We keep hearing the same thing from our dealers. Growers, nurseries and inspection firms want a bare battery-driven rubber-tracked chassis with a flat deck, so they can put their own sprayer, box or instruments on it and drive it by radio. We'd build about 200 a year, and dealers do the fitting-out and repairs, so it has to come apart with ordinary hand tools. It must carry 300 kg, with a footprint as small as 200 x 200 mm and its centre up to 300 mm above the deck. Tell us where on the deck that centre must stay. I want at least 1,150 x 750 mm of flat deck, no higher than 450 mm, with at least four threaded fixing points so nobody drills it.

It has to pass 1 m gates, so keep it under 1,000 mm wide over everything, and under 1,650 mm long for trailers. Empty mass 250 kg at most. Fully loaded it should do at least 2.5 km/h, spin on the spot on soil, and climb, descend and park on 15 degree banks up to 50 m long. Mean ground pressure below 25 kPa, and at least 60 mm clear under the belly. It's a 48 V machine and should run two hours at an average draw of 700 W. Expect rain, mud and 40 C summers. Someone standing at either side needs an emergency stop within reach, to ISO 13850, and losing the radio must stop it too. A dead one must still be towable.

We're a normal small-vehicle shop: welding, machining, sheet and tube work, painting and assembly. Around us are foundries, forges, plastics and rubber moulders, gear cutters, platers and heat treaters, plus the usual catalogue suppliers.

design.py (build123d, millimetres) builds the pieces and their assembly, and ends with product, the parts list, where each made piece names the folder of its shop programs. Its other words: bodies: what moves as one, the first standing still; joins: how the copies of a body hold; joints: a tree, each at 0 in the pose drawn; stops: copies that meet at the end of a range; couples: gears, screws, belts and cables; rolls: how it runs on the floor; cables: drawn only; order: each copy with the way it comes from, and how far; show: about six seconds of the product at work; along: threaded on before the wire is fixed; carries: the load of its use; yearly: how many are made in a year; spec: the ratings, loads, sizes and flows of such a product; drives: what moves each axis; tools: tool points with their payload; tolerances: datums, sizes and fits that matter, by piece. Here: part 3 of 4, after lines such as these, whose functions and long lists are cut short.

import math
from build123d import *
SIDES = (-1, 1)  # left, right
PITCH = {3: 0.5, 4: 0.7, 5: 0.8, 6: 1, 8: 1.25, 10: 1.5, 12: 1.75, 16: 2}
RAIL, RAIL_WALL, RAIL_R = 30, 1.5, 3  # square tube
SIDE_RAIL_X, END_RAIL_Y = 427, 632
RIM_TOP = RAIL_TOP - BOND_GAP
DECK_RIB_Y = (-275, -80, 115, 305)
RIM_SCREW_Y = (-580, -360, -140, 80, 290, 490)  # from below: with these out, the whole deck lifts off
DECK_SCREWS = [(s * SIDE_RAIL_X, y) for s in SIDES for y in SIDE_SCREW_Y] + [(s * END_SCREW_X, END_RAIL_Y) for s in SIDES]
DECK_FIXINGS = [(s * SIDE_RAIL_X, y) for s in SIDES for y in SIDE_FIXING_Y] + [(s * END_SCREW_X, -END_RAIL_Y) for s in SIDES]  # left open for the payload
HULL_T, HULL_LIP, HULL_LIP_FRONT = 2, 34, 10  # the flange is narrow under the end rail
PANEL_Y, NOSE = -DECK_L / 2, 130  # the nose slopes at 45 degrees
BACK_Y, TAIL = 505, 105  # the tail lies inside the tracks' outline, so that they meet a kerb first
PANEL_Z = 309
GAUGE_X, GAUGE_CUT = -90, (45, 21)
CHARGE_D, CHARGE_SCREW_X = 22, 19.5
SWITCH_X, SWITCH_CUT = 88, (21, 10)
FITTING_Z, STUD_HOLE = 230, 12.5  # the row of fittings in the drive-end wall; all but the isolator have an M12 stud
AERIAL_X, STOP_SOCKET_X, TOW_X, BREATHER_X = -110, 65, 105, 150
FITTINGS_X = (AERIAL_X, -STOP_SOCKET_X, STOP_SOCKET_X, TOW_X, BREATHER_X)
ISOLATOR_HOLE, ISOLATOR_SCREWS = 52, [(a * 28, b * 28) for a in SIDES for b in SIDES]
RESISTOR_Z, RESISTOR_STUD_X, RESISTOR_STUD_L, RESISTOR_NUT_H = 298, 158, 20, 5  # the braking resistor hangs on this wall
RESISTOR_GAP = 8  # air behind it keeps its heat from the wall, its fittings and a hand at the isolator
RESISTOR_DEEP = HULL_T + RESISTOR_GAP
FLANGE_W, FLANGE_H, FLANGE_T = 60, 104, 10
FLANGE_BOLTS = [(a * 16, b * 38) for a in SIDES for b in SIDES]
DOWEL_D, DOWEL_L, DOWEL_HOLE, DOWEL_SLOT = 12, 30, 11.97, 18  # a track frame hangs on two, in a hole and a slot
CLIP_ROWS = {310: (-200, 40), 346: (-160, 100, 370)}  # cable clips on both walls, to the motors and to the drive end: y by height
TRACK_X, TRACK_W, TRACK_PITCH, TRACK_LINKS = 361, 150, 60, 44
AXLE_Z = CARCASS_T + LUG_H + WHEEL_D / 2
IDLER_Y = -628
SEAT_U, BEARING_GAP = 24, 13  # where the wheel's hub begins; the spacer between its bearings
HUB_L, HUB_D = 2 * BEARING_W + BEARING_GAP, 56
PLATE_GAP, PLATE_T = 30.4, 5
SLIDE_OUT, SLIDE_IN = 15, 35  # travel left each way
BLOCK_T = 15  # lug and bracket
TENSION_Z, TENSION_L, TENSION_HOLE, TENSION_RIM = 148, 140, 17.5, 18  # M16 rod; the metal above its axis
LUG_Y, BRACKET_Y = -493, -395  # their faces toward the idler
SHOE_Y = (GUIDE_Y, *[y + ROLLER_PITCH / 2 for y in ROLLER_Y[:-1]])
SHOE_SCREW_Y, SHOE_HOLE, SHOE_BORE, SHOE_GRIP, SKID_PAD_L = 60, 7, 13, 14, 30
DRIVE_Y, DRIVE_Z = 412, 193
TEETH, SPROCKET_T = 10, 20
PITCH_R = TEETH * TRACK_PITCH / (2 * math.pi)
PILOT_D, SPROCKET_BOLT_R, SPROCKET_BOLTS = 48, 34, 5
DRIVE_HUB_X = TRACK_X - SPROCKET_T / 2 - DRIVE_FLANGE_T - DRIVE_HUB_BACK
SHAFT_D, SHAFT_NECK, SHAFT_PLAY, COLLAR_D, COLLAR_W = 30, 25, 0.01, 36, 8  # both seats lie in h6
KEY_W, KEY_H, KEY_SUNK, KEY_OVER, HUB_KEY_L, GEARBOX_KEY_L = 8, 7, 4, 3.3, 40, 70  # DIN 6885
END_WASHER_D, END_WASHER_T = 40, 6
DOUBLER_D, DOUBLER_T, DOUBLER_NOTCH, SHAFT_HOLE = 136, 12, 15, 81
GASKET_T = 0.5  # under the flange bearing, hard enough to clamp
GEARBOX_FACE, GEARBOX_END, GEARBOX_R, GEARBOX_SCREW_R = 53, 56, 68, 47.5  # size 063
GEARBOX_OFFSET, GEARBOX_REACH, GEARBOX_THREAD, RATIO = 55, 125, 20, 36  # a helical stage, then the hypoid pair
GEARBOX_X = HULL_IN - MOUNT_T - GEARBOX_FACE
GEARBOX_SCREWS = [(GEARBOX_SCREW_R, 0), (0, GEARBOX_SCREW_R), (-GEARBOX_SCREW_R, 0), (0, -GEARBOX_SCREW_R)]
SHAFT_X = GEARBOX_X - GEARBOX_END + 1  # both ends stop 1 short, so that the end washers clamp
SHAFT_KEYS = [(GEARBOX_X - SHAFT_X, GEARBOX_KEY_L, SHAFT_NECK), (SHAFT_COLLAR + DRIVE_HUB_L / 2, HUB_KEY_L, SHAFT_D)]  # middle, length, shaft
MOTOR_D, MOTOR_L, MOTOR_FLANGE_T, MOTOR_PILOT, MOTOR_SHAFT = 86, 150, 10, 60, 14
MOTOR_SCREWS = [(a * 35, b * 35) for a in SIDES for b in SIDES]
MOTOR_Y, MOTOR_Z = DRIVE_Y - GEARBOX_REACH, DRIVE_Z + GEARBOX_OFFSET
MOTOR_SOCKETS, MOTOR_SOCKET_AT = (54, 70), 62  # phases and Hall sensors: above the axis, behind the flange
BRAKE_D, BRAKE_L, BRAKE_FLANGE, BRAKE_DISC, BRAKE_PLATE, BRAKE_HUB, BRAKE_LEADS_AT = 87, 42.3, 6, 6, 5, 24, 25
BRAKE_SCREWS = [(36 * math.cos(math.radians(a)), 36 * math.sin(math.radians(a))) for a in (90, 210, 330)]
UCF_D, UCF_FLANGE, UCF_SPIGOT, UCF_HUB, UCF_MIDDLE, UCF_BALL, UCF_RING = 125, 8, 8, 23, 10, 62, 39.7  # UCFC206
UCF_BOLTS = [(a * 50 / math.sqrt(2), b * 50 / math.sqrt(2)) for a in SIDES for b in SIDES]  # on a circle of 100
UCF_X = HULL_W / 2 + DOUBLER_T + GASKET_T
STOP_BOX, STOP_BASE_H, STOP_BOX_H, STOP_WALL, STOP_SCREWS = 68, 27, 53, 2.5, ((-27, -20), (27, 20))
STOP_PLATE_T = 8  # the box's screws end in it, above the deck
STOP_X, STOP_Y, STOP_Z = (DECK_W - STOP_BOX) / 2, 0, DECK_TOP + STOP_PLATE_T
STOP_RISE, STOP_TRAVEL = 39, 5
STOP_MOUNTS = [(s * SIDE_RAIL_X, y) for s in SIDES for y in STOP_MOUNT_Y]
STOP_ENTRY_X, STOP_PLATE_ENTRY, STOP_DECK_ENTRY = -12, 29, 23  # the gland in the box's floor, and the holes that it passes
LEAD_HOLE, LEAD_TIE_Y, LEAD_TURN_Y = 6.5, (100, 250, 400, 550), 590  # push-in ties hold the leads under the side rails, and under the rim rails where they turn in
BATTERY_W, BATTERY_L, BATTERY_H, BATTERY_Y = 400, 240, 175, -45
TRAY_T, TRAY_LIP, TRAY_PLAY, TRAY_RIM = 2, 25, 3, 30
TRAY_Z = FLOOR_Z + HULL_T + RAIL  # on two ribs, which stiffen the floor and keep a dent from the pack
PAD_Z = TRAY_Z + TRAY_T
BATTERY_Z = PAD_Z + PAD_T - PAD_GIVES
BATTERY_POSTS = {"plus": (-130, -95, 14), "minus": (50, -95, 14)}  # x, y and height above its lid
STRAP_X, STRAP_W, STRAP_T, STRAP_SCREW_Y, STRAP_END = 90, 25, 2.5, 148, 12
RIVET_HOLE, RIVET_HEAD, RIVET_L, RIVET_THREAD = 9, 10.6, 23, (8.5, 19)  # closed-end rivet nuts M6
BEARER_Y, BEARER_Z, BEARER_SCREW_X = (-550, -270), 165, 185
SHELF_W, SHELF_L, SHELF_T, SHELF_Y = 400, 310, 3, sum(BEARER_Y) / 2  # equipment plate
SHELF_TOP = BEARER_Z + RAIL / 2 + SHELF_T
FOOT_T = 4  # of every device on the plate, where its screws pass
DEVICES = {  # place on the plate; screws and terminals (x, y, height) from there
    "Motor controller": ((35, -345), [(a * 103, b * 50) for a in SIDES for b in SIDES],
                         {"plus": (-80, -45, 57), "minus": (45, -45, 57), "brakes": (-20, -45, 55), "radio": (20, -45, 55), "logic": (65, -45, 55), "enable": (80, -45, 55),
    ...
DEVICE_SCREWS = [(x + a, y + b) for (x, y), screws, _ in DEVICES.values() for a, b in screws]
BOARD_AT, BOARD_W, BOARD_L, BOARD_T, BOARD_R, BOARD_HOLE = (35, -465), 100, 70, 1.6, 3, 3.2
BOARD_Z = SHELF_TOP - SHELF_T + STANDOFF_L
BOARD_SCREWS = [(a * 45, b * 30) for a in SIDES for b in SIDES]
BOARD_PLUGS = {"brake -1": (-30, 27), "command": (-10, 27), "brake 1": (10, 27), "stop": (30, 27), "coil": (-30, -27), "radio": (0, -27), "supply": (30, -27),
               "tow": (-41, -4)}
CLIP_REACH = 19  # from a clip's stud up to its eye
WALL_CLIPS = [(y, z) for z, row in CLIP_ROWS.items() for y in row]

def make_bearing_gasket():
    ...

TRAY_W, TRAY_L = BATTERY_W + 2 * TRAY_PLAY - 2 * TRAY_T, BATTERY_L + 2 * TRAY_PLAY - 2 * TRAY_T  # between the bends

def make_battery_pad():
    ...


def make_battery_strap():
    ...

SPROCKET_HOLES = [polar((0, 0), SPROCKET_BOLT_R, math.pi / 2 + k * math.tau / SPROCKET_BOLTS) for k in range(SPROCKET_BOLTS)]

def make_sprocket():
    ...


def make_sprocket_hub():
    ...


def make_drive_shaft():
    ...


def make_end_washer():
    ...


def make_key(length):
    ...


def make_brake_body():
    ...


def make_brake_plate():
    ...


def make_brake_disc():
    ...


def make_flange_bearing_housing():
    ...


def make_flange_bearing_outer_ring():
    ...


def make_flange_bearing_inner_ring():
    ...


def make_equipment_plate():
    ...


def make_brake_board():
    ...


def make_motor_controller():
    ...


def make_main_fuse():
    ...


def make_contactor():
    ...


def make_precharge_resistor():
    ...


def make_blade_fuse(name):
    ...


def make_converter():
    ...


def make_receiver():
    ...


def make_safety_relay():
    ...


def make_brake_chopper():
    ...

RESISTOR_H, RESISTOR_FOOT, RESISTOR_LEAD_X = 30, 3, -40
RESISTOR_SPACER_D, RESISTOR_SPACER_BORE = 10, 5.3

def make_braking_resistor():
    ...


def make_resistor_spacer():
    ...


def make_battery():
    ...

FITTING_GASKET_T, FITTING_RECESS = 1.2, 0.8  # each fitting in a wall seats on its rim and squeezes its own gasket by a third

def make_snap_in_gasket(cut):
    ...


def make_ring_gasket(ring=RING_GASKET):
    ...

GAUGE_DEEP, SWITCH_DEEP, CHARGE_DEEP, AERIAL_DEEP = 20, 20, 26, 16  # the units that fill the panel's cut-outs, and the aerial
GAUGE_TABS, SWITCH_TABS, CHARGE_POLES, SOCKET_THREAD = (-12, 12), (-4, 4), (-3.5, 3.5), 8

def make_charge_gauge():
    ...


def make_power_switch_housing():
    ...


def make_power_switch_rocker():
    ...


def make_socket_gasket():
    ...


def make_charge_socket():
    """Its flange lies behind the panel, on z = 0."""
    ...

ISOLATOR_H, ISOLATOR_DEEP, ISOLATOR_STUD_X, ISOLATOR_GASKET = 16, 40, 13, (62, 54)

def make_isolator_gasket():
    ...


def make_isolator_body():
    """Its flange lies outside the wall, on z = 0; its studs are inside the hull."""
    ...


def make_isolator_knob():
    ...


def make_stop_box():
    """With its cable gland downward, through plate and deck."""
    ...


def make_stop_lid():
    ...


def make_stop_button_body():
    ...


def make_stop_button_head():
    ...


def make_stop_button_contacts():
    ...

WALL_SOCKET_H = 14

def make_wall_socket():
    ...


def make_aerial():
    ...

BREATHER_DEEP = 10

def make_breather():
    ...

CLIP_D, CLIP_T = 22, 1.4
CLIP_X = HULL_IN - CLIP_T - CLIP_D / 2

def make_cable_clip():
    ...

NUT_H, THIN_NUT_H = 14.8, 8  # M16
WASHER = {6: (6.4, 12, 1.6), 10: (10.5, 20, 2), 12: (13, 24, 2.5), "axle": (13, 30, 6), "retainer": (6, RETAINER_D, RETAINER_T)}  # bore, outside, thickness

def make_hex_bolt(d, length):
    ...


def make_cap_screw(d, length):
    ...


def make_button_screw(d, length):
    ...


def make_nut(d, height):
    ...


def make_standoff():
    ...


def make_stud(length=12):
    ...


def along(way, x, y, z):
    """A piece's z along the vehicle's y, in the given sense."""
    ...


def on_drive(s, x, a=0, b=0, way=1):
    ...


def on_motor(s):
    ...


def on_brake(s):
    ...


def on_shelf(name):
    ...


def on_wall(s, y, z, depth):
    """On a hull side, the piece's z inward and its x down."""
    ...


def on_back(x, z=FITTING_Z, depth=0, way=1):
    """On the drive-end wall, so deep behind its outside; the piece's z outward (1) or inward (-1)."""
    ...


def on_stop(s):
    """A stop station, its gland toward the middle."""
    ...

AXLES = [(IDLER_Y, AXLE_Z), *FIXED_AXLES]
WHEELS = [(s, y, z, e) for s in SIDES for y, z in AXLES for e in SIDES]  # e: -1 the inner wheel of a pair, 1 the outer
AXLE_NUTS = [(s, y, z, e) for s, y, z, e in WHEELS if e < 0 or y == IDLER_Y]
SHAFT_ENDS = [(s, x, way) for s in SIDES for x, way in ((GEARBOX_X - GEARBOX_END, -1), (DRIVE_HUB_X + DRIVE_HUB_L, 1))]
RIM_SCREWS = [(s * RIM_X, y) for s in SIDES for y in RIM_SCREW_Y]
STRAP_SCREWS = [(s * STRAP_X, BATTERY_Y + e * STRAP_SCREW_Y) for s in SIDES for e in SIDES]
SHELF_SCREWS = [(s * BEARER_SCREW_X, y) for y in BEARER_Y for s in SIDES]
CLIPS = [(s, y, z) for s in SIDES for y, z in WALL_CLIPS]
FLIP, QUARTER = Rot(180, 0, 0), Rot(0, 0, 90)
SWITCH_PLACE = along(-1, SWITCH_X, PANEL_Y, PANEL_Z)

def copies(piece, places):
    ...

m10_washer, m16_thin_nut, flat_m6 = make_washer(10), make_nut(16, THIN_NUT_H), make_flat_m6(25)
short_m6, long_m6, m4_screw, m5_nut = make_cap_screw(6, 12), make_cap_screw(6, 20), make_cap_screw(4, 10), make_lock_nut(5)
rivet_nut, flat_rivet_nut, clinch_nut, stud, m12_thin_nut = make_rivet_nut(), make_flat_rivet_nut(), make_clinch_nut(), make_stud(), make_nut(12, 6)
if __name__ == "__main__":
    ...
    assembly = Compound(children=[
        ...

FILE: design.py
        *copies(long_m6, [on_motor(s) * Pos(a, b, -MOTOR_FLANGE_T) * FLIP for s in SIDES for a, b in MOTOR_SCREWS]),  # Motor screw, thread lock
        *copies(make_brake_body(), [on_brake(s) for s in SIDES]),  # Brake body
        *copies(make_brake_plate(), [on_brake(s) for s in SIDES]),  # Brake plate
        *copies(make_brake_disc(), [on_brake(s) for s in SIDES]),  # Brake disc
        *copies(make_cap_screw(4, 50), [on_brake(s) * Pos(a, b, BRAKE_L) for s in SIDES for a, b in BRAKE_SCREWS]),  # Brake screw, thread lock
        *copies(make_bearing_gasket(), [on_drive(s, UCF_X - GASKET_T) for s in SIDES]),  # Bearing gasket
        *copies(make_flange_bearing_housing(), [on_drive(s, UCF_X) for s in SIDES]),  # Flange bearing housing
        *copies(make_flange_bearing_outer_ring(), [on_drive(s, UCF_X) for s in SIDES]),  # Flange bearing outer ring
        *copies(make_flange_bearing_inner_ring(), [on_drive(s, UCF_X) for s in SIDES]),  # Flange bearing inner ring
        *copies(m10_washer, [on_drive(s, UCF_X + UCF_FLANGE, a, b) for s in SIDES for a, b in UCF_BOLTS]),  # Bearing washer
        *copies(make_hex_bolt(10, 20), [on_drive(s, UCF_X + UCF_FLANGE + WASHER[10][2], a, b) for s in SIDES for a, b in UCF_BOLTS]),  # Bearing bolt, thread lock
        *copies(make_drive_shaft(), [on_drive(s, SHAFT_X) for s in SIDES]),  # Drive shaft
        *copies(make_key(GEARBOX_KEY_L), [along(1, s * (SHAFT_X + SHAFT_KEYS[0][0]), DRIVE_Y + SHAFT_NECK / 2 - KEY_SUNK, DRIVE_Z) for s in SIDES]),  # Gearbox key
        *copies(make_key(HUB_KEY_L), [along(1, s * (SHAFT_X + SHAFT_KEYS[1][0]), DRIVE_Y + SHAFT_D / 2 - KEY_SUNK, DRIVE_Z) for s in SIDES]),  # Hub key
        *copies(make_sprocket_hub(), [on_drive(s, DRIVE_HUB_X) for s in SIDES]),  # Sprocket hub
        *copies(make_sprocket(), [on_drive(s, TRACK_X - SPROCKET_T / 2) for s in SIDES]),  # Sprocket
        *copies(make_cap_screw(8, 30), [on_drive(s, TRACK_X + SPROCKET_T / 2) * Pos(a, b) for s in SIDES for a, b in SPROCKET_HOLES]),  # Sprocket screw, thread lock
        *copies(make_end_washer(), [on_drive(s, x, way=way) for s, x, way in SHAFT_ENDS]),  # End washer
        *copies(make_hex_bolt(10, 25), [on_drive(s, x + way * END_WASHER_T, way=way) for s, x, way in SHAFT_ENDS]),  # Shaft bolt, thread lock

        *copies(make_battery_pad(), [Pos(0, BATTERY_Y + s * (TRAY_L - TRAY_RIM) / 2, PAD_Z) for s in SIDES]),  # Battery pad
        Pos(0, BATTERY_Y, BATTERY_Z) * make_battery(),  # Battery-1
        *copies(make_battery_strap(), [Pos(s * STRAP_X, BATTERY_Y, TRAY_Z) for s in SIDES]),  # Battery strap
        *copies(long_m6, [Pos(x, y, TRAY_Z + STRAP_T) for x, y in STRAP_SCREWS]),  # Strap screw, thread lock
        Pos(0, SHELF_Y, SHELF_TOP - SHELF_T) * make_equipment_plate(),  # Equipment plate-1
        *copies(long_m6, [Pos(x, y, SHELF_TOP) for x, y in SHELF_SCREWS]),  # Plate screw, thread lock
        *copies(clinch_nut, [Pos(x, y, SHELF_TOP - SHELF_T) * FLIP for x, y in DEVICE_SCREWS] + [on_back(x, FITTING_Z + z, HULL_T, -1) for x, z in ISOLATOR_SCREWS]),  # Clinch nut M4
        *copies(m4_screw, [Pos(x, y, SHELF_TOP + FOOT_T) for x, y in DEVICE_SCREWS] + [on_back(x, FITTING_Z + z, -FOOT_T) for x, z in ISOLATOR_SCREWS]
                + [on_stop(s) * Pos(x, y, STOP_WALL) for s in SIDES for x, y in STOP_SCREWS]),  # Device screw
        on_shelf("Motor controller") * make_motor_controller(),  # Motor controller-1
        on_shelf("Main fuse") * make_main_fuse(),  # Main fuse-1
        on_back(0) * make_isolator_gasket(),  # Isolator gasket-1
        on_back(0) * make_isolator_body(),  # Isolator-1
        on_back(0) * make_isolator_knob(),  # Isolator knob-1
        on_shelf("Contactor") * make_contactor(),  # Contactor-1
        on_shelf("Precharge resistor") * make_precharge_resistor(),  # Precharge resistor-1
        on_shelf("Control fuse") * make_blade_fuse("Control fuse"),  # Control fuse-1
        on_shelf("Charge fuse") * make_blade_fuse("Charge fuse"),  # Charge fuse-1
        on_shelf("Chopper fuse") * make_blade_fuse("Chopper fuse"),  # Chopper fuse-1
        on_shelf("Brake chopper") * make_brake_chopper(),  # Brake chopper-1
        on_shelf("Safety relay") * make_safety_relay(),  # Safety relay-1
        *copies(make_stud(RESISTOR_STUD_L), [on_back(s * RESISTOR_STUD_X, RESISTOR_Z, 0, -1) for s in SIDES]),  # Resistor stud
        *copies(make_resistor_spacer(), [on_back(s * RESISTOR_STUD_X, RESISTOR_Z, HULL_T, -1) for s in SIDES]),  # Resistor spacer
        on_back(0, RESISTOR_Z, RESISTOR_DEEP, -1) * make_braking_resistor(),  # Braking resistor-1
        *copies(make_nut(5, RESISTOR_NUT_H), [on_back(s * RESISTOR_STUD_X, RESISTOR_Z, RESISTOR_DEEP + RESISTOR_FOOT, -1) for s in SIDES]),  # Resistor nut
        on_shelf("Converter") * make_converter(),  # Converter-1
        on_shelf("Receiver") * make_receiver(),  # Receiver-1
        *copies(make_standoff(), [Pos(*BOARD_AT) * Pos(x, y, SHELF_TOP - SHELF_T) for x, y in BOARD_SCREWS]),  # Board standoff
        Pos(*BOARD_AT, BOARD_Z) * make_brake_board(),  # Brake board-1
        *copies(make_cap_screw(3, 8), [Pos(*BOARD_AT) * Pos(x, y, BOARD_Z + BOARD_T) for x, y in BOARD_SCREWS]),  # Board screw
        along(-1, GAUGE_X, PANEL_Y, PANEL_Z) * make_snap_in_gasket(GAUGE_CUT),  # Gauge gasket-1
        SWITCH_PLACE * make_snap_in_gasket(SWITCH_CUT),  # Switch gasket-1
        along(-1, 0, PANEL_Y + HULL_T, PANEL_Z) * make_socket_gasket(),  # Socket gasket-1
        *copies(make_ring_gasket(), [on_back(x) for x in FITTINGS_X]),  # Ring gasket
        along(-1, GAUGE_X, PANEL_Y, PANEL_Z) * make_charge_gauge(),  # Charge gauge-1
        along(-1, 0, PANEL_Y + HULL_T, PANEL_Z) * make_charge_socket(),  # Charge socket-1
        *copies(make_button_screw(3, 8), [along(-1, s * CHARGE_SCREW_X, PANEL_Y, PANEL_Z) for s in SIDES]),  # Socket screw
        SWITCH_PLACE * make_power_switch_housing(),  # Power switch-1
        SWITCH_PLACE * make_power_switch_rocker(),  # Power switch rocker-1
        *copies(make_stop_box(), [on_stop(s) for s in SIDES]),  # Emergency stop box
        *copies(make_stop_lid(), [on_stop(s) for s in SIDES]),  # Emergency stop box lid
        *copies(make_stop_button_body(), [on_stop(s) for s in SIDES]),  # Emergency stop button
        *copies(make_stop_button_head(), [on_stop(s) for s in SIDES]),  # Emergency stop button head
        *copies(make_stop_button_contacts(), [on_stop(s) for s in SIDES]),  # Emergency stop button contacts
        *copies(make_wall_socket(), [on_back(s * STOP_SOCKET_X) for s in SIDES]),  # Stop socket
        on_back(TOW_X) * make_wall_socket(),  # Tow socket-1
        *copies(m12_thin_nut, [on_back(x, depth=HULL_T, way=-1) for x in (-STOP_SOCKET_X, STOP_SOCKET_X, TOW_X)]),  # Socket nut
        on_back(AERIAL_X) * make_aerial(),  # Aerial-1
        on_back(AERIAL_X, depth=HULL_T, way=-1) * m12_thin_nut,  # Aerial nut-1
        on_back(BREATHER_X) * make_breather(),  # Breather-1
        on_back(BREATHER_X, depth=HULL_T, way=-1) * m12_thin_nut,  # Breather nut-1
        *copies(stud, [on_wall(s, y, z - CLIP_REACH, 0) for s, y, z in CLIPS]),  # Clip stud
        *copies(make_cable_clip(), [on_wall(s, y, z, HULL_T) for s, y, z in CLIPS]),  # Cable clip
        *copies(m5_nut, [on_wall(s, y, z - CLIP_REACH, HULL_T + 2 * CLIP_T) for s, y, z in CLIPS]),  # Clip nut
    ])


# ---------------------------------------------------------------- product

SIDE_NAME = {-1: "left", 1: "right"}
X, Y, Z = [1, 0, 0], [0, 1, 0], [0, 0, 1]
BLACK, YELLOW, ZINC = "#1b1c1e paint", "#f2c500 paint", "zinc steel"
S235, S355 = "mild steel S235", "structural steel S355"


def made(name, material, finish):
    return {name: {"folder": name.lower().replace(" ", "_"), "material": material, "finish": finish}}


def bought(name, what, material, finish, grams, **more):
    return {name: {"bought": what, "material": material, "finish": finish, "grams": grams, **more}}


def thread(d, start, end, male=False, pitch=None):
    return {"male": male, "d": d, "pitch": pitch or PITCH[d], "from": list(start), "to": list(end)}


def nth(name, s, each=1, k=0):
    """Copy k of the piece on side s, where a side has that many."""
    return f"{name}-{(s > 0) * each + k + 1}"


def all_of(name, s, each):
    return [nth(name, s, each, k) for k in range(each)]


def first(name, count, start=0):
    return [f"{name}-{start + k + 1}" for k in range(count)]


def times(f, way):
    return [f * v for v in way]


GEARBOX = "right-angle two-stage helical-hypoid gearbox, size 063, 36:1, 200 N m, hollow output 25, lip seals"
MOTOR = "brushless motor 48 V 800 W, 3000 rpm, 2.55 N m rated, 6.4 N m peak, frame 86, Hall encoder, winding thermistor, rear shaft"
BRAKE = "spring-applied brake 3.5 N m, 24 V 20 W, bore 14, with flange"
UCF = "piloted flanged bearing unit UCFC206, shaft 30, spigot 80, bolt circle 100"
STOP = "emergency stop station 68 x 68, 40 mm head, twist release, 2 NC, with cable gland in its floor"
ISOLATOR = "sealed battery isolator switch 48 V 200 A, panel mounted, flange 72"
SWITCH = "sealed snap-in rocker switch 60 V DC 6 A, cut-out 21 x 10"

pieces = {}
for name in ("Hull wrap", "Left hull side", "Right hull side", "Cross member", "Cross flange", "Bearing doubler", "Drive tie", "Rim tie", "Plate bearer", "Floor rib",
             "Battery tray", "Battery strap", "End rail", "Side rail", "Rim rail", "Deck rib", "Wing rib", "Hatch ledge", "Hatch cover", "Stop plate",
             "Slide guide", "Skid pad", "Tension bracket", "Idler slide", "Slide lug"):
    pieces |= made(name, S235, BLACK)
for name in ("Gearbox plate", "Frame plate", "Axle sleeve", "Frame spacer", "Idler sleeve"):
    pieces |= made(name, S355, BLACK)
for name in ("Deck plate", "Left guard", "Right guard"):
    pieces |= made(name, S355, YELLOW)
for name in ("Roller axle", "Idler axle", "Sprocket hub"):
    pieces |= made(name, "steel C45", ZINC)
for name, material, finish in (("Track wheel", "aluminium A356", BLACK), ("Drive shaft", "alloy steel 42CrMo4", "blackened steel"), ("Sprocket", "wear steel 450 HB", BLACK),
                               ("End washer", S355, "blackened steel"), ("Equipment plate", "aluminium 5052-H32", "aluminium"), ("Hatch gasket", "foam", "black rubber"),
                               ("Battery pad", "foam", "black rubber"), ("Brake board", "FR4", "green"), ("Bearing spacer", S235, ZINC), ("Skid shoe", "HDPE", "black plastic")):
    pieces |= made(name, material, finish)

pieces |= made("Bearing gasket", "card", "grey")  # oil-proof gasket paper
pieces |= made("Rim strip", S235, BLACK)
for name, size in {"Clinch nut M4": "CLINCH M4", "Board standoff": "STANDOFF M3x10", "Clip stud": "STUD M5x12", "Clip nut": "ISO7040 M5",
                   "Resistor stud": f"STUD M5x{RESISTOR_STUD_L}", "Socket nut": "ISO4035 M12", "Frame dowel": f"ISO2338 {DOWEL_D}x{DOWEL_L}",
                   "Shoe washer": "ISO7089 M6", "Shoe screw, thread lock": "ISO4762 M6x20",
                   "Rim screw, thread lock": "ISO4762 M6x20", "Frame washer": "ISO7089 M12", "Frame bolt, thread lock": "ISO4017 M12x55",
                   "Slide nut": "ISO7040 M10", "Tension rod": f"ROD M16x{TENSION_L}", "Tension nut": "ISO4032 M16",
                   "Rod jam nut": "ISO4035 M16", "Tension lock nut": "ISO4035 M16", "Strap screw, thread lock": "ISO4762 M6x20",
                   "Wheel bearing inner ring": "BEARING 6004", "Wheel bearing outer ring": "BEARING 6004",  # 6004-2RS C3
                   "Gearbox screw, thread lock": "ISO4762 M8x25", "Motor screw, thread lock": "ISO4762 M6x20", "Brake screw, thread lock": "ISO4762 M4x50",
                   "Plate screw, thread lock": "ISO4762 M6x20", "Device screw": "ISO4762 M4x10", "Board screw": "ISO4762 M3x8", "Aerial nut": "ISO4035 M12",
                   "Axle nut": "ISO7040 M12", "Breather nut": "ISO4035 M12x1.5"}.items():
    pieces[name] = {"bought": size, "finish": ZINC}
for name, size in {"Deck screw, thread lock": "ISO4762 M6x20", "Guard screw, thread lock": "ISO4762 M6x12", "Socket screw": "ISO7380 M3x8",
                   "Slide washer": "ISO7089 M10", "Slide bolt": "ISO4017 M10x60", "Bearing washer": "ISO7089 M10", "Bearing bolt, thread lock": "ISO4017 M10x20",
                   "Sprocket screw, thread lock": "ISO4762 M8x30", "Shaft bolt, thread lock": "ISO4017 M10x25"}.items():
    pieces[name] = {"bought": size, "finish": "blackened steel"}
for entry in (
    bought("Rubber track", "rubber track 150 x 60 x 44, endless belt with steel cores and cords", "rubber NR", "#2b2d31 rubber", 12000),
    bought("Rivet nut", "closed-end rivet nut M6, countersunk head, sheet 1.5-4, steel", ZINC, ZINC, 6.8, threads=[thread(6, *[(0, 0, -z) for z in RIVET_THREAD])]),
    *[bought(name, "closed-end rivet nut M6, flat head, sheet 0.5-3, steel", ZINC, ZINC, 8, threads=[thread(6, *[(0, 0, -z) for z in RIVET_THREAD])])
      for name in ("Hatch nut", "Rim nut")],
    bought("Hatch screw retainer", "push-on retaining washer for M6 screws, 11 x 0.5", "stainless steel 304", "bright steel", 0.25),
    *[bought(name, "countersunk socket screw ISO 10642 M6 x 25", "blackened steel", "blackened steel", 6, threads=[thread(6, (0, 0, -4), (0, 0, -25), True)])
      for name in ("Hatch screw, thread lock", "Stop plate screw, thread lock")],
    bought("Axle washer", "heavy washer DIN 7349 M12, 13 x 30 x 6", ZINC, ZINC, 27),
    bought("Circlip", "bore circlip DIN 472 42 x 1.75, groove 44.5 x 1.85", "spring steel", ZINC, 5.4),
    bought("Gearbox key", "parallel key DIN6885 A 8 x 7 x 70, steel C45", "steel C45", "bright steel", 30),
    bought("Hub key", "parallel key DIN6885 A 8 x 7 x 40, steel C45", "steel C45", "bright steel", 17),
    bought("Tube plug", "tube end plug or cap, plug for tube 30 x 30 x 1-2.5", "polyethylene", "black plastic", 4.9),
    bought("Panel sealing tape", "self-adhesive EPDM foam tape 30 x 1.5", "foam", "black rubber", 3),
    bought("Rim sealing pad", "self-adhesive EPDM foam tape 30 x 8", "foam", "black rubber", 1),
    bought("Rim gasket", "self-adhesive soft EPDM foam tape 20 x 2.4, 20 kPa at a third", "foam", "black rubber", 19),
    bought("Deck adhesive bead", "elastic PU adhesive and sealant, bead 10 x 4", "polyurethane rubber", "black rubber", 160),
    *[bought(f"{name} gasket", f"EPDM foam gasket 1.2 thick, sold with {unit}", "foam", "black rubber", 0.1)
      for name, unit in (("Gauge", "the gauge"), ("Switch", "the rocker"), ("Socket", "the charging socket"), ("Isolator", "the isolator"), ("Ring", "each round fitting"))],
    bought("Breather", "flanged membrane vent M12 x 1.5", "pa6", "black plastic", 3, threads=[thread(12, (0, 0, 0), (0, 0, -BREATHER_DEEP), True, 1.5)]),
    bought("Cable clip", "nylon P-clip 22 mm, 12 wide, M5, black", "pa6", "black plastic", 2.05),
    bought("Gearbox case", GEARBOX, "aluminium A380", "#3d6fb4 paint", 3500,
           threads=[thread(8, (s * GEARBOX_FACE, y, z), (s * (GEARBOX_FACE - GEARBOX_THREAD), y, z)) for s in SIDES for y, z in GEARBOX_SCREWS]
           + [thread(6, (a, -GEARBOX_REACH, GEARBOX_OFFSET + b), (a, MOTOR_FLANGE_T - GEARBOX_REACH, GEARBOX_OFFSET + b)) for a, b in MOTOR_SCREWS]),
    bought("Gearbox output", GEARBOX, "case-hardening steel 16MnCr5", "bright steel", 2200),
    bought("Gearbox input", GEARBOX, "case-hardening steel 16MnCr5", "bright steel", 300),
    bought("Motor stator", MOTOR, "aluminium, electrical steel and copper", "black paint", 3000,
           threads=[thread(4, (a, b, -MOTOR_L), (a, b, 11 - MOTOR_L)) for a, b in BRAKE_SCREWS]),
    bought("Motor rotor", MOTOR, "steel C45 with magnets", "bright steel", 1500),
    bought("Brake body", BRAKE, S235, ZINC, 876),
    bought("Brake plate", BRAKE, S235, "grey steel", 207),
    bought("Brake disc", BRAKE, "steel hub, aluminium disc with linings", "black", 80),
    bought("Flange bearing housing", UCF, "cast iron", "black paint", 900),
    bought("Flange bearing outer ring", UCF, "bearing steel 100Cr6 with rubber seals", "bright steel", 170),
    bought("Flange bearing inner ring", UCF, "bearing steel 100Cr6", "bright steel", 140),
    bought("Battery", "LiFePO4 battery pack 48 V 40 Ah, 100 A BMS protection with thermistor, one port for charge and discharge", "ABS", "#24508c plastic", 19000),
    bought("Motor controller", "two-channel brushless motor controller 48 V, 50 A peak a channel, logic supply, enable input, radio inputs with failsafe and neutral interlock, "
           "thermistor inputs, brake and contactor outputs", "aluminium", "aluminium", 1400),
    bought("Safety relay", "two-channel safety relay 24 V, monitored start, three NO contacts 60 V DC 3 A", "PA6-GF30", "yellow plastic", 200),
    bought("Brake chopper", "brake chopper 48 V, 57 V threshold, 15 A, with input for a thermal switch", "aluminium", "aluminium", 250),
    bought("Braking resistor", "aluminium-housed braking resistor 4 ohm 500 W, with thermal switch that opens at 150 C", "aluminium", "aluminium", 1000),
    bought("Resistor spacer", f"stainless round spacer M5 x {RESISTOR_GAP}, plain, outside {RESISTOR_SPACER_D}", "stainless steel 304", "bright steel", 3.6),
    bought("Resistor nut", "all-metal lock nut DIN 980 V M5, class 8, zinc plated", ZINC, ZINC, 1.4, threads=[thread(5, (0, 0, 0), (0, 0, RESISTOR_NUT_H))]),
    bought("Chopper fuse", "blade fuse 20 A 80 V in its holder", "PA6-GF30", "black plastic", 20),
    bought("Main fuse", "bolt-down fuse 100 A 70 V in its holder", "PA6-GF30", "black plastic", 110),
    bought("Isolator", ISOLATOR, "PA6-GF30", "black plastic", 220),
    bought("Isolator knob", ISOLATOR, "PA6-GF30", "red plastic", 25),
    bought("Contactor", "sealed DC contactor 100 A, coil 24 V 6 W, with mirror contact", "PA6-GF30", "grey plastic", 260),
    bought("Precharge resistor", "aluminium-housed resistor 100 ohm 25 W", "aluminium", "brass", 25),
    bought("Control fuse", "blade fuse 5 A 80 V in its holder", "PA6-GF30", "black plastic", 20),
    bought("Charge fuse", "blade fuse 15 A 80 V in its holder", "PA6-GF30", "black plastic", 20),
    bought("Converter", "DC-DC converter 48 V to 24 V, 5 A, potted", "aluminium", "aluminium", 280),
    bought("Receiver", "radio receiver 2.4 GHz, 5 V, six channels, failsafe, two stop contacts and a start contact", "ABS", "black plastic", 50),
    bought("Aerial", "puck antenna 2.4 GHz with M12 stud", "ABS", "black plastic", 45, threads=[thread(12, (0, 0, 0), (0, 0, -AERIAL_DEEP), True)]),
    bought("Charge gauge", "sealed snap-in voltmeter with charge bar, 48 V, cut-out 45 x 21", "ABS", "black plastic", 18),
    bought("Charge socket", "sealed two-pole charging socket 60 V 15 A, female contacts, 22 mm, flange with brass M3 inserts", "PA6-GF30", "black plastic", 25,
           threads=[thread(3, (s * CHARGE_SCREW_X, 0, -FITTING_RECESS), (s * CHARGE_SCREW_X, 0, -SOCKET_THREAD)) for s in SIDES]),
    bought("Power switch", SWITCH, "pa66", "black plastic", 3),
    bought("Power switch rocker", SWITCH, "pa66", "black plastic", 1),
    *[bought(name, what, "PA6-GF30", "black plastic", 12, threads=[thread(12, (0, 0, 0), (0, 0, -AERIAL_DEEP), True)])
      for name, what in (("Stop socket", "sealed panel socket, four poles, 4 A, key A, M12 stud"), ("Tow socket", "sealed panel socket, two poles, 4 A, key B, M12 stud, with cap"))],
    bought("Emergency stop box", STOP, "ABS", "grey plastic", 50),
    bought("Emergency stop box lid", STOP, "ABS", "yellow plastic", 40),
    bought("Emergency stop button", STOP, "pa6", "black plastic", 14),
    bought("Emergency stop button head", STOP, "pa6", "red plastic", 14),
    bought("Emergency stop button contacts", STOP, "pa6", "grey plastic", 28),
):
    pieces |= entry
for name, threads in {
    "Cross flange": [thread(12, (a, b, 0), (a, b, FLANGE_T)) for a, b in FLANGE_BOLTS],
    "Bearing doubler": [thread(10, (a, b, 0), (a, b, DOUBLER_T)) for a, b in UCF_BOLTS],
    "Slide lug": [thread(16, (0, 0, 0), (0, 0, BLOCK_T))],
    "Slide guide": [thread(6, (0, s * SHOE_SCREW_Y, 0), (0, s * SHOE_SCREW_Y, PLATE_T)) for s in SIDES],
    "Skid pad": [thread(6, (0, 0, 0), (0, 0, PLATE_T))],
    "Stop plate": [thread(4, (x, y, 0), (x, y, STOP_PLATE_T)) for x, y in STOP_SCREWS],
}.items():
    pieces[name]["threads"] = threads

bodies, joints, couples, stops, drives, joins = {"hull": ["Hull wrap-1"]}, [], [], [], [], []


def joint(name, kind, on, at, axis, members, **more):
    bodies[name] = members
    joints.append({"name": name, "type": kind, "on": on, "moves": name, "at": list(at), "axis": axis, **more})


def put(names, way=None, travel=60, **more):
    step = {"put": [names] if isinstance(names, str) else names, **more}
    return step | {"from": way, "travel": travel} if way else step


def group(name, *steps):
    return {"group": name, "steps": list(steps)}


def weld(one, others):
    joins.extend([one, other, "weld"] for other in others)


def press(one, others):
    joins.extend([one, other, "press"] for other in others)


def wheel_name(s, y, z, e):
    axle = ("idler", "roller 1", "roller 2", "roller 3", "roller 4", "carrier 1", "carrier 2")[AXLES.index((y, z))]
    return f"{SIDE_NAME[s]} {axle} {'outer' if e > 0 else 'inner'} wheel"


def rings(which, wheel):
    return first(f"Wheel bearing {which} ring", 2, 2 * WHEELS.index(wheel))


def axle_nut(*wheel):
    return [f"{name}-{AXLE_NUTS.index(wheel) + 1}" for name in ("Axle washer", "Axle nut")]


def circlips(wheel):
    return first("Circlip", 2, 2 * WHEELS.index(wheel))


def spacer(wheel):
    return f"Bearing spacer-{WHEELS.index(wheel) + 1}"


def wheel_group(s, y, z, e):
    """Two circlips, and a bearing pressed up to each from its own end, with the spacer between."""
    wheel, ways = (s, y, z, e), (times(-s * e, X), times(s * e, X))
    back, face = [put(list(pair), way, 25) for pair, way in zip(zip(rings("inner", wheel), rings("outer", wheel)), ways)]
    return group(wheel_name(*wheel), put(f"Track wheel-{WHEELS.index(wheel) + 1}"), *[put(ring, way, 25) for ring, way in zip(circlips(wheel), ways)],
                 back, put(spacer(wheel), ways[1], 35), face)


# Weldments: MIG, then powder coat. Seams of the hull and under the deck's bead are welded tight and dressed; the beads are not drawn
HULL_SIDE = {-1: "Left hull side-1", 1: "Right hull side-1"}
DECK_RIBS = first("Deck rib", len(DECK_RIB_Y) + 1)
SHELF_NUTS = first("Clinch nut M4", len(DEVICE_SCREWS))
ISOLATOR_NUTS, ISOLATOR_FIXING = [first(name, len(ISOLATOR_SCREWS), len(SHELF_NUTS)) for name in ("Clinch nut M4", "Device screw")]
STOP_FIXING = first("Device screw", 2 * len(STOP_SCREWS), len(SHELF_NUTS + ISOLATOR_NUTS))
weld("Hull wrap-1", [*HULL_SIDE.values(), "Rim tie-1", *first("Floor rib", 2), *first("Gearbox plate", 2)])
press("Hull wrap-1", ISOLATOR_NUTS + first("Resistor stud", 2))
for k, rail in enumerate(first("End rail", 2)):
    weld(rail, first("Side rail", 2) + first("Rim rail", 2))
    press(rail, first("Tube plug", 2, 2 * k))
weld("Hatch ledge-1", ["End rail-1", "Deck rib-1", *first("Rim rail", 2)])
joins += [["Hatch ledge-1", nut, "crimp"] for nut in first("Hatch nut", 4)]
joins += [[nth("Rim rail", s), nut, "crimp"] for s in SIDES for nut in all_of("Rim nut", s, len(RIM_SCREW_Y))]
press("Equipment plate-1", SHELF_NUTS + first("Board standoff", 4))
joins += [["Charge gauge-1", "Hull wrap-1", "snap"], ["Power switch-1", "Hull wrap-1", "snap"]]

# Self-adhesive foam
joins += [["Panel sealing tape-1", "End rail-1", "glue"], ["Hatch gasket-1", "Hatch ledge-1", "glue"], *[[pad, "Battery tray-1", "glue"] for pad in first("Battery pad", 2)],
          *[["Rim gasket-1", under, "glue"] for under in ("Rim tie-1", *HULL_SIDE.values())],
          *[[pad, "End rail-1", "glue"] for pad in first("Rim sealing pad", 2)]]

# The deck plate is bonded to its frame all round the hull's opening
joins += [["Deck adhesive bead-1", other, "glue"] for other in ("Deck plate-1", "Hatch ledge-1", DECK_RIBS[-1], *first("Rim rail", 2))]
RIVET_HOSTS = ([nth("Floor rib", x) for x, _ in STRAP_SCREWS] + [f"Plate bearer-{BEARER_Y.index(y) + 1}" for _, y in SHELF_SCREWS]
               + [nth("End rail", y) if abs(y) == END_RAIL_Y else nth("Side rail", x) for x, y in DECK_SCREWS + DECK_FIXINGS + STOP_MOUNTS])
joins += [[host, f"Rivet nut-{k + 1}", "crimp"] for k, host in enumerate(RIVET_HOSTS)]

# Tightening, N m: skid shoes 1, other M6 7, M8 28, shaft bolts at the gearbox 25, other M10 45, frame bolts 75, axle nuts 40
gear_steps, drive_steps = [], []
for s in SIDES:
    side, out, inward = SIDE_NAME[s], times(s, X), times(-s, X)
    plates, track = all_of("Frame plate", s, 2), nth("Rubber track", s)
    between = all_of("Axle sleeve", s, 6) + [nth("Slide guide", s), nth("Tension bracket", s)] + all_of("Skid pad", s, 2 * len(SHOE_Y[1:]))
    weld(HULL_SIDE[s], first("Cross member", 2) + first("Plate bearer", 2) + ["Rim tie-1", nth("Gearbox plate", s), nth("Bearing doubler", s)])
    weld(nth("Gearbox plate", s), ["Drive tie-1"])
    weld(nth("Floor rib", s), ["Battery tray-1", *first("Cross member", 2)])
    press(HULL_SIDE[s], all_of("Clip stud", s, len(WALL_CLIPS)))
    weld(nth("Rim rail", s), DECK_RIBS + all_of("Wing rib", s, 2))
    weld(nth("Rim rail", s), [nth("Rim strip", s)])  # stitched, 15 in 100, in the groove that the rail's round corner leaves
    weld(nth("Side rail", s), all_of("Wing rib", s, 2))
    weld(nth("Idler slide", s), [nth("Slide lug", s), nth("Idler sleeve", s)])
    for k in range(2):
        weld(f"Cross member-{k + 1}", [nth("Cross flange", s, 2, k)])
        press(nth("Cross flange", s, 2, k), [nth("Frame dowel", s, 2, k)])
        weld(plates[k], between)
    weld(plates[0], all_of("Frame spacer", s, 8))  # tacked

    # Track drive
    joint(f"{side} sprocket", "hinge", "hull", (s * TRACK_X, DRIVE_Y, DRIVE_Z), times(-1, X),
          [nth(n, s) for n in ("Sprocket", "Sprocket hub", "Drive shaft", "Gearbox output", "Gearbox key", "Hub key", "Flange bearing inner ring")]
          + all_of("Sprocket screw, thread lock", s, SPROCKET_BOLTS) + all_of("End washer", s, 2) + all_of("Shaft bolt, thread lock", s, 2))
    joint(f"{side} rotor", "hinge", "hull", (s * GEARBOX_X, MOTOR_Y, MOTOR_Z), Y, [nth(n, s) for n in ("Motor rotor", "Gearbox input", "Brake disc")])
    couples.append({"follows": f"{side} rotor", "drive": f"{side} sprocket", "ratio": RATIO, "between": [nth("Gearbox input", s), nth("Gearbox output", s)], "unit": True})
    # 2.55 and 6.4 N m x 36 x 0.85; the controller cuts its current back as the winding's thermistor warms
    drives.append({"joint": f"{side} sprocket", "by": [nth("Motor stator", s), nth("Motor rotor", s)], "rated": 78, "peak": 195, "speed": 500, "brake": True})

    # Tensioner: with the two slide bolts eased, the tension nut bears on the bracket and pushes rod and slide out; lock nut and bolts then hold them.
    idlers, turn, slide = [(s, IDLER_Y, AXLE_Z, e) for e in SIDES], 360 / PITCH[16], f"{side} idler slide"
    joint(slide, "slide", "hull", (s * TRACK_X, IDLER_Y, AXLE_Z), times(-1, Y),
          [nth(n, s) for n in ("Idler slide", "Slide lug", "Idler sleeve", "Idler axle", "Tension rod", "Rod jam nut")] + all_of("Slide bolt", s, 2) + all_of("Slide nut", s, 2)
          + all_of("Slide washer", s, 4) + [c for wheel in idlers for c in rings("inner", wheel) + [spacer(wheel)] + axle_nut(*wheel)], range=[-SLIDE_IN, SLIDE_OUT],
          after={f"{side} tension nut": SLIDE_IN * turn, f"{side} lock nut": SLIDE_OUT * turn}, holds_by=[nth("Tension nut", s), nth("Tension bracket", s)])
    joint(f"{side} tension nut", "screw", slide, (s * TRACK_X, BRACKET_Y, TENSION_Z), times(-1, Y), [nth("Tension nut", s)],
          pitch=PITCH[16], range=[0, (BRACKET_Y - NUT_H - LUG_Y - BLOCK_T - THIN_NUT_H) * turn])
    joint(f"{side} lock nut", "screw", slide, (s * TRACK_X, BRACKET_Y + BLOCK_T, TENSION_Z), Y, [nth("Tension lock nut", s)],
          pitch=PITCH[16], range=[0, (LUG_Y + TENSION_L + 1 - BRACKET_Y - BLOCK_T) * turn], comes_out=True)
    stops += [{"joint": slide, "at": at, "between": [nth("Slide bolt", s, 2, k), plates[0]]} for k, at in enumerate((SLIDE_OUT, -SLIDE_IN))]

    for k, wheel in enumerate(WHEELS):
        _, y, z, e = wheel
        if wheel[0] == s:
            joint(wheel_name(*wheel), "hinge", slide if y == IDLER_Y else "hull", (s * (TRACK_X + e * (SEAT_U + HUB_L / 2)), y, z), times(-1, X),
                  [f"Track wheel-{k + 1}", *circlips(wheel), *rings("outer", wheel)])
            couples.append({"follows": wheel_name(*wheel), "drive": f"{side} sprocket", "between": [f"Track wheel-{k + 1}", nth("Sprocket", s)], "belt": track})
            press(f"Track wheel-{k + 1}", rings("outer", wheel))  # the circlips hold them lengthwise
            joins += [[ring, f"Track wheel-{k + 1}", "snap"] for ring in circlips(wheel)]

    gear = [group(f"{side} track frame", put(plates[0]), put(all_of("Axle sleeve", s, 6) + all_of("Frame spacer", s, 8), out), put(between[6:], out), put(plates[1], out)),
            put(f"@{side} track frame"), put(all_of("Skid shoe", s, len(SHOE_Y)), times(-1, Z), 20),
            *[put(all_of(name, s, 2 * len(SHOE_Y)), times(-1, Z), 45) for name in ("Shoe washer", "Shoe screw, thread lock")],
            group(f"{side} slide", put(nth("Idler slide", s)), put(nth("Idler sleeve", s), out), put(nth("Slide lug", s), Z), put(nth("Tension rod", s), Y, 40),
                  put(nth("Rod jam nut", s), Y, 140), put(nth("Tension nut", s), Y, 70)),
            put(f"@{side} slide", times(-1, Y), 240), put(nth("Tension lock nut", s), path=[times(28, Y), times(140, Z)]),
            put(all_of("Slide washer", s, 4)[1::2], out, 20), put(all_of("Slide bolt", s, 2), out), put(all_of("Slide washer", s, 4)[::2], inward, 20),
            put(all_of("Slide nut", s, 2), inward, 20), put(nth("Idler axle", s), out, 110)]
    for k, (y, z) in enumerate(AXLES):
        for e in SIDES:
            gear.append(wheel_group(s, y, z, e))
        outer, inner = (s, y, z, 1), (s, y, z, -1)
        gear.append(put("@" + wheel_name(*outer), out))
        gear += [put(nth("Roller axle", s, 6, k - 1), out, 140)] if k else [put(c, out, 25) for c in axle_nut(*outer)]
        gear += [put("@" + wheel_name(*inner), inward), *[put(c, inward, 25) for c in axle_nut(*inner)]]
    gear_steps += [group(f"{side} running gear", *gear), put(f"@{side} running gear", out, 80), put(all_of("Frame washer", s, 8), out), put(all_of("Frame bolt, thread lock", s, 8), out, 110),
                   put(track, in_place="wound")]  # an endless belt, levered over the retracted idler

    drive_steps += [
        group(f"{side} gearmotor", put([nth(n, s) for n in ("Gearbox case", "Gearbox output", "Gearbox input")]),
              put([nth("Motor stator", s), nth("Motor rotor", s)], times(-1, Y), 40), put(all_of("Motor screw, thread lock", s, 4), times(-1, Y), 30),
              put([nth(n, s) for n in ("Brake body", "Brake plate", "Brake disc")], times(-1, Y), 40), put(all_of("Brake screw, thread lock", s, 3), times(-1, Y))),
        put(f"@{side} gearmotor", path=[times(35, inward), times(-20, Y), times(260, Z)]), put(all_of("Gearbox screw, thread lock", s, 4), out, 40), put(nth("Bearing gasket", s), out, 20),
        group(f"{side} shaft", put(nth("Drive shaft", s)), put([nth(f"Flange bearing {n}", s) for n in ("housing", "outer ring", "inner ring")], inward, 170),
              put([nth("Gearbox key", s), nth("Hub key", s)], Y, 10)),
        put(f"@{side} shaft", out, 130), put(all_of("Bearing washer", s, 4), out, 20), put(all_of("Bearing bolt, thread lock", s, 4), out, 40),
        put(nth("End washer", s, 2, 0), inward, 15), put(nth("Shaft bolt, thread lock", s, 2, 0), inward, 35),
        group(f"{side} sprocket with hub", put(nth("Sprocket hub", s)), put(nth("Sprocket", s), out, 40), put(all_of("Sprocket screw, thread lock", s, SPROCKET_BOLTS), out, 40)),
        put(f"@{side} sprocket with hub", out), put(nth("End washer", s, 2, 1), out, 15), put(nth("Shaft bolt, thread lock", s, 2, 1), out, 35)]

for s in SIDES:
    head = nth("Emergency stop button head", s)
    joint(f"{SIDE_NAME[s]} stop button", "slide", "hull", (s * STOP_X, STOP_Y, STOP_Z + STOP_BOX_H + STOP_RISE), times(-1, Z), [head], range=[0, STOP_TRAVEL],
          holds_by=[head, nth("Emergency stop button", s)])
joint("power switch", "hinge", "hull", (SWITCH_X, PANEL_Y, PANEL_Z), Z, ["Power switch rocker-1"], range=[0, 16], holds_by=["Power switch rocker-1", "Power switch-1"])
joint("isolator", "hinge", "hull", (0, BACK_Y + ISOLATOR_H, FITTING_Z), Y, ["Isolator knob-1"], range=[0, 90], holds_by=["Isolator knob-1", "Isolator-1"])

LEFT, RIGHT, BELOW, FRONT = times(-1, X), X, times(-1, Z), times(-1, Y)
order = [
    # Each wall is welded up and bored on its own, lying flat, before it goes into the hull
    *[group(f"{SIDE_NAME[s]} wall", put(HULL_SIDE[s]), put(nth("Gearbox plate", s), times(-s, X)), put(nth("Bearing doubler", s), times(s, X)),
            put(all_of("Clip stud", s, len(WALL_CLIPS)), times(s, X), 20)) for s in SIDES],
    put("Hull wrap-1"), put(ISOLATOR_NUTS, FRONT, 10), put(first("Resistor stud", 2), Y, 20), put(first("Floor rib", 2), Z), put("Battery tray-1", Z),
    put("@left wall", LEFT), put(first("Cross member", 2), RIGHT, 600), put(["Drive tie-1", "Rim tie-1"] + first("Plate bearer", 2), RIGHT),
    put("@right wall", RIGHT, 120),
    *[put(all_of(name, s, 2), times(s, X)) for name in ("Cross flange", "Frame dowel") for s in SIDES], put(first("Rivet nut", 8), Z, 30),
    put(first("Ring gasket", len(FITTINGS_X)) + ["Isolator gasket-1"], Y, 10), put(["Aerial-1", "Breather-1", "Tow socket-1", *first("Stop socket", 2)], Y, 25),
    put(["Aerial nut-1", "Breather nut-1", *first("Socket nut", 3)], FRONT, 20), put(["Isolator-1", "Isolator knob-1"], Y, 50), put(ISOLATOR_FIXING, Y, 20),
    put(first("Resistor spacer", 2), FRONT, 35), put("Braking resistor-1", FRONT, 40), put(first("Resistor nut", 2), FRONT, 35),
    *drive_steps, *gear_steps,
    put(["Gauge gasket-1", "Switch gasket-1"], FRONT, 10), put("Socket gasket-1", Y, 10),
    put("Charge gauge-1", FRONT, 30), put(["Power switch-1", "Power switch rocker-1"], FRONT, 30), put("Charge socket-1", Y, 15), put(first("Socket screw", 2), FRONT, 15),
    *[put(all_of(name, s, len(WALL_CLIPS)), path=[times(-40 * s, X), times(100, Z)]) for s in SIDES for name in ("Cable clip", "Clip nut")],
    group("electrics", put("Equipment plate-1"), put(SHELF_NUTS + first("Board standoff", 4), BELOW, 15), put([f"{name}-1" for name in DEVICES], Z, 20),
          put(first("Device screw", len(DEVICE_SCREWS)), Z, 70), put("Brake board-1", Z, 20), put(first("Board screw", 4), Z, 20)),
    put("@electrics", Z, 230), put(first("Plate screw, thread lock", 4), Z, 30),
    put(first("Battery pad", 2), Z, 320), put("Battery-1", Z, 320), put(first("Battery strap", 2), Z, 260), put(first("Strap screw, thread lock", 4), Z, 30),
    put("Left guard-1", LEFT), put("Right guard-1", RIGHT), *[put(all_of("Guard screw, thread lock", s, 6), times(s, X), 20) for s in SIDES],
    group("deck", put("End rail-1"), put(first("Rim rail", 2), Z), put(first("Rim strip", 2), BELOW, 20),
          put(DECK_RIBS + first("Wing rib", 4), Z), put(first("Side rail", 2), Z), put("End rail-2", Y),
          put("Hatch ledge-1", Z),
          put(first("Hatch nut", 4), Z, 30), put(first("Rivet nut", 18, 8), Z, 30), put(first("Rim nut", len(RIM_SCREWS)), BELOW, 30),
          put(["Tube plug-1", "Tube plug-3"], LEFT, 25), put(["Tube plug-2", "Tube plug-4"], RIGHT, 25), put("Panel sealing tape-1", FRONT, 20), put(first("Rim sealing pad", 2), BELOW, 15),
          put("Deck adhesive bead-1", in_place="poured"), put("Deck plate-1", Z, 20), put(first("Deck screw, thread lock", len(DECK_SCREWS)), Z, 30),
          put(first("Stop plate", 2), Z, 30), put(first("Stop plate screw, thread lock", len(STOP_MOUNTS)), Z, 30),
          put(first("Emergency stop box", 2), Z, 120), put(STOP_FIXING, Z, 120),
          *[put([nth(f"Emergency stop {name}", s) for name in ("box lid", "button", "button head", "button contacts")], Z, 120) for s in SIDES]),
    put("Rim gasket-1", Z, 45), put("@deck", Z, 130), put(first("Rim screw, thread lock", len(RIM_SCREWS)), BELOW, 25),
    put("Hatch gasket-1", Z, 20),
    group("hatch", put("Hatch cover-1"), put(first("Hatch screw, thread lock", 4), Z, 30), put(first("Hatch screw retainer", 4), BELOW, 25)), put("@hatch", Z, 30),
]


def cable(d, finish, *corners):
    """A cable along straight runs, its corners rounded to 3.5 diameters."""
    points = [Vector(*p) for p in corners]
    ways = [(b - a).normalized() for a, b in zip(points, points[1:])]
    through = [(points[0], ways[0])]
    for corner, before, after in zip(points[1:], ways, ways[1:]):
        reach = 3.5 * d * math.tan(math.radians(before.get_angle(after)) / 2)
        through += [(corner - before * reach, before), (corner + after * reach, after)]
    through.append((points[-1], ways[-1]))
    return {"d": d, "finish": finish, "through": [["hull", [round(v, 1) for v in p], [round(v, 3) for v in way]] for p, way in through]}


def terminal(name, label):
    (x, y), _, terminals = DEVICES[name]
    return x + terminals[label][0], y + terminals[label][1], SHELF_TOP + terminals[label][2]


def post(label):
    x, y, high = BATTERY_POSTS[label]
    return x, BATTERY_Y + y, BATTERY_Z + BATTERY_H + high


def plug(label):
    return BOARD_AT[0] + BOARD_PLUGS[label][0], BOARD_AT[1] + BOARD_PLUGS[label][1], BOARD_Z + BOARD_T


def arch(d, finish, a, b, z):
    return cable(d, finish, a, (*a[:2], z), (*b[:2], z), b)


def to_panel(d, finish, a, z, x, depth):
    return cable(d, finish, a, (*a[:2], z), (x, PANEL_Y + 110, z), (x, PANEL_Y + 55, PANEL_Z), (x, PANEL_Y + depth, PANEL_Z))


MOTOR_ROW, BACK_ROW = CLIP_ROWS


def clipped(a, s, row, out, up, enters, leaves):
    """From a terminal to the wall of side s, and between two y along that row of clips, at that place in the bundle."""
    x, z = s * (CLIP_X + out), row + up
    return a, (*a[:2], z), (x, enters, z), (x, leaves, z)


def motor_cable(d, finish, s, label, out, up, socket):
    z, y = MOTOR_Z + socket, MOTOR_Y - MOTOR_SOCKET_AT
    return cable(d, finish, *clipped(terminal("Motor controller", f"{label} {s}"), s, MOTOR_ROW, out, up, -295, y - 105), (s * GEARBOX_X, y - 30, z), (s * GEARBOX_X, y, z))


def brake_cable(s):
    x, y, z = s * GEARBOX_X, MOTOR_Y - MOTOR_L - BRAKE_LEADS_AT, MOTOR_Z + BRAKE_D / 2 + 8
    return cable(5, GREY, *clipped(plug(f"brake {s}"), s, MOTOR_ROW, 2.5, 6.5, -345, y - 55), (x, y, z + 45), (x, y, z))


def to_back(d, finish, a, s, out, up, enters, turn, x, depth, z=FITTING_Z):
    """Along the upper clips, inward at y = turn, and down to a terminal on the drive-end wall."""
    run = clipped(a, s, BACK_ROW, out, up, enters, turn)
    return cable(d, finish, *run, (x, turn, run[-1][2]), (x, turn, z), (x, BACK_Y - depth, z))


def stop_lead(s):
    """From a station's contacts down through its gland, along under the side rail, and in to its plug in the wall."""
    x, entry, rail, z = s * STOP_SOCKET_X, s * (STOP_X + STOP_ENTRY_X), s * SIDE_RAIL_X, RIM_TOP - RAIL - 5.5
    return cable(6, AMBER, (entry, STOP_Y, STOP_Z + STOP_BOX_H - 45), (entry, STOP_Y, z), (rail, STOP_Y + 70, z), (rail, LEAD_TURN_Y, z), (x, LEAD_TURN_Y, z),
                 (x, BACK_Y + 60, FITTING_Z), (x, BACK_Y + WALL_SOCKET_H, FITTING_Z))


RED, DARK, GREY, AMBER = "red rubber", "black rubber", "grey rubber", "yellow rubber"
# Rails
#   48 V, 80 A peak (the controller's limit): battery, 100 A fuse, isolator, contactor, controller and back; 16 mm2. All else is fed past the isolator.
#   48 V, 1.8 A: 5 A fuse, power switch, then converter, gauge, the controller's logic and the precharge; back by the controller's minus stud.
#   24 V, 2.2 A: converter to safety relay and brake board. Past the relay it feeds the contactor's coil (0.25 A) and both brakes (0.83 A each).
#   5 V, 0.2 A: brake board to the receiver.
#   Charging, 56 V, 10 A: socket, 15 A fuse, isolator, the pack's one port; back by the controller's minus stud; 2.5 mm2.
#   Braking, 57 V, 14 A: what the pack's protection refuses goes from the controller's bus by the 20 A fuse and the chopper to the resistor; 2.5 mm2, the resistor's lead in silicone.
#   Towing, 24 V, 1.7 A from outside, by a lead with a hold-to-run button: tow socket to the brake board. It lifts both brakes and nothing else.
# Each motor: one channel of the controller, 50 A peak, 3 x 6 mm2. Its Hall sensors and thermistor: that channel's input, seven cores.
# Each brake, and the contactor: a MOSFET of the brake board, which the controller commands. Aerial: coax to the receiver.
# Stop: two channels, each through one NC contact of both stations and one stop contact of the receiver (handset's stop, radio lost), to the safety relay.
#   Its three contacts feed the coils, the 100 ohm precharge and the controller's enable input. Freeing a button restarts nothing: the relay waits for
#   the handset's start button, in series with the contactor's mirror contact; the controller then closes the contactor with its bus at 90% and the sticks at rest.
# A cable to a socket holds all the cores of that socket; plugs, crimped lugs, their boots and the push-in ties are not drawn
cables = [
    arch(8, RED, post("plus"), terminal("Main fuse", "in"), 333),
    to_back(8, RED, terminal("Main fuse", "out"), -1, 3, -4, -330, 430, -ISOLATOR_STUD_X, ISOLATOR_DEEP),
    to_back(8, RED, terminal("Contactor", "in"), 1, 3, -4, -400, 430, ISOLATOR_STUD_X, ISOLATOR_DEEP),
    arch(8, RED, terminal("Contactor", "out"), terminal("Motor controller", "plus"), 295),
    arch(8, DARK, terminal("Motor controller", "minus"), post("minus"), 333),
    arch(2.5, RED, terminal("Contactor", "in"), terminal("Control fuse", "in"), 266),
    to_panel(2.5, RED, terminal("Control fuse", "out"), 325, SWITCH_X + SWITCH_TABS[0], SWITCH_DEEP),
    to_panel(2.5, RED, terminal("Converter", "in"), 300, SWITCH_X + SWITCH_TABS[1], SWITCH_DEEP),
    arch(2.5, DARK, terminal("Converter", "in"), terminal("Motor controller", "minus"), 258),
    to_panel(2.5, RED, terminal("Converter", "in"), 333, GAUGE_X + GAUGE_TABS[1], GAUGE_DEEP),
    to_panel(2.5, DARK, terminal("Motor controller", "minus"), 328, GAUGE_X + GAUGE_TABS[0], GAUGE_DEEP),
    arch(2.5, RED, terminal("Converter", "in"), terminal("Motor controller", "logic"), 270),
    arch(2.5, RED, terminal("Converter", "in"), terminal("Safety relay", "feed"), 286),
    arch(2.5, RED, terminal("Safety relay", "precharge"), terminal("Precharge resistor", "in"), 276),
    arch(2.5, RED, terminal("Precharge resistor", "out"), terminal("Contactor", "out"), 262),
    arch(3.5, RED, terminal("Contactor", "in"), terminal("Charge fuse", "in"), 272),
    to_panel(3.5, RED, terminal("Charge fuse", "out"), 318, CHARGE_POLES[0], CHARGE_DEEP),
    to_panel(3.5, DARK, terminal("Motor controller", "minus"), 318, CHARGE_POLES[1], CHARGE_DEEP),
    arch(3.5, RED, terminal("Motor controller", "plus"), terminal("Chopper fuse", "in"), 254),
    arch(3.5, RED, terminal("Chopper fuse", "out"), terminal("Brake chopper", "plus"), 240),
    arch(3.5, DARK, terminal("Brake chopper", "minus"), terminal("Motor controller", "minus"), 281),
    to_back(7, DARK, terminal("Brake chopper", "resistor"), -1, 3, 5, -370, 440, RESISTOR_LEAD_X, RESISTOR_DEEP + RESISTOR_H, RESISTOR_Z),
    arch(5, DARK, terminal("Converter", "out"), plug("supply"), 248),
    arch(4, DARK, terminal("Converter", "out"), terminal("Safety relay", "supply"), 291),
    arch(4, GREY, plug("coil"), terminal("Contactor", "coil"), 278),
    arch(4, GREY, plug("command"), terminal("Motor controller", "brakes"), 258),
    arch(3, GREY, plug("radio"), terminal("Receiver", "supply"), 228),
    arch(3, GREY, terminal("Receiver", "channels"), terminal("Motor controller", "radio"), 266),
    arch(4, AMBER, plug("stop"), terminal("Safety relay", "board"), 300),
    arch(3, AMBER, terminal("Safety relay", "enable"), terminal("Motor controller", "enable"), 262),
    arch(3, AMBER, terminal("Safety relay", "mirror"), terminal("Contactor", "mirror"), 268),
    arch(4, AMBER, terminal("Safety relay", "radio"), terminal("Receiver", "stop"), 307),
    *[to_back(5, AMBER, terminal("Safety relay", f"stop {s}"), s, -5, -1, -215, 415, s * STOP_SOCKET_X, AERIAL_DEEP) for s in SIDES],
    *[stop_lead(s) for s in SIDES],
    to_back(5, GREY, plug("tow"), 1, 3, 5, -260, 440, TOW_X, AERIAL_DEEP),
    to_back(3, DARK, terminal("Receiver", "aerial"), -1, -4, 6, -260, 400, AERIAL_X, AERIAL_DEEP),
    *[motor_cable(12, "orange rubber", s, "phases", 0, -4.5, MOTOR_SOCKETS[0]) for s in SIDES],
    *[motor_cable(6, GREY, s, "hall", -4, 5, MOTOR_SOCKETS[1]) for s in SIDES],
    *[brake_cable(s) for s in SIDES],
]


def drive_to(ahead, seconds, skew=0):
    return {"move": {f"{SIDE_NAME[s]} sprocket": round(math.degrees((ahead + s * skew) / PITCH_R)) for s in SIDES} | {"roll": ahead}, "seconds": seconds}


SHAFT_SEATS = [(z, d) for z, _, d in SHAFT_KEYS] + [(UCF_X + UCF_MIDDLE - SHAFT_X, SHAFT_D)]  # gearbox, hub, flange bearing
SHAFT_BAND = [-0.003, SHAFT_PLAY]  # 25 h6 and 30 h6, from the sizes as drawn. The keyways of shaft and hub are gauged to 8 JS9, DIN 6885
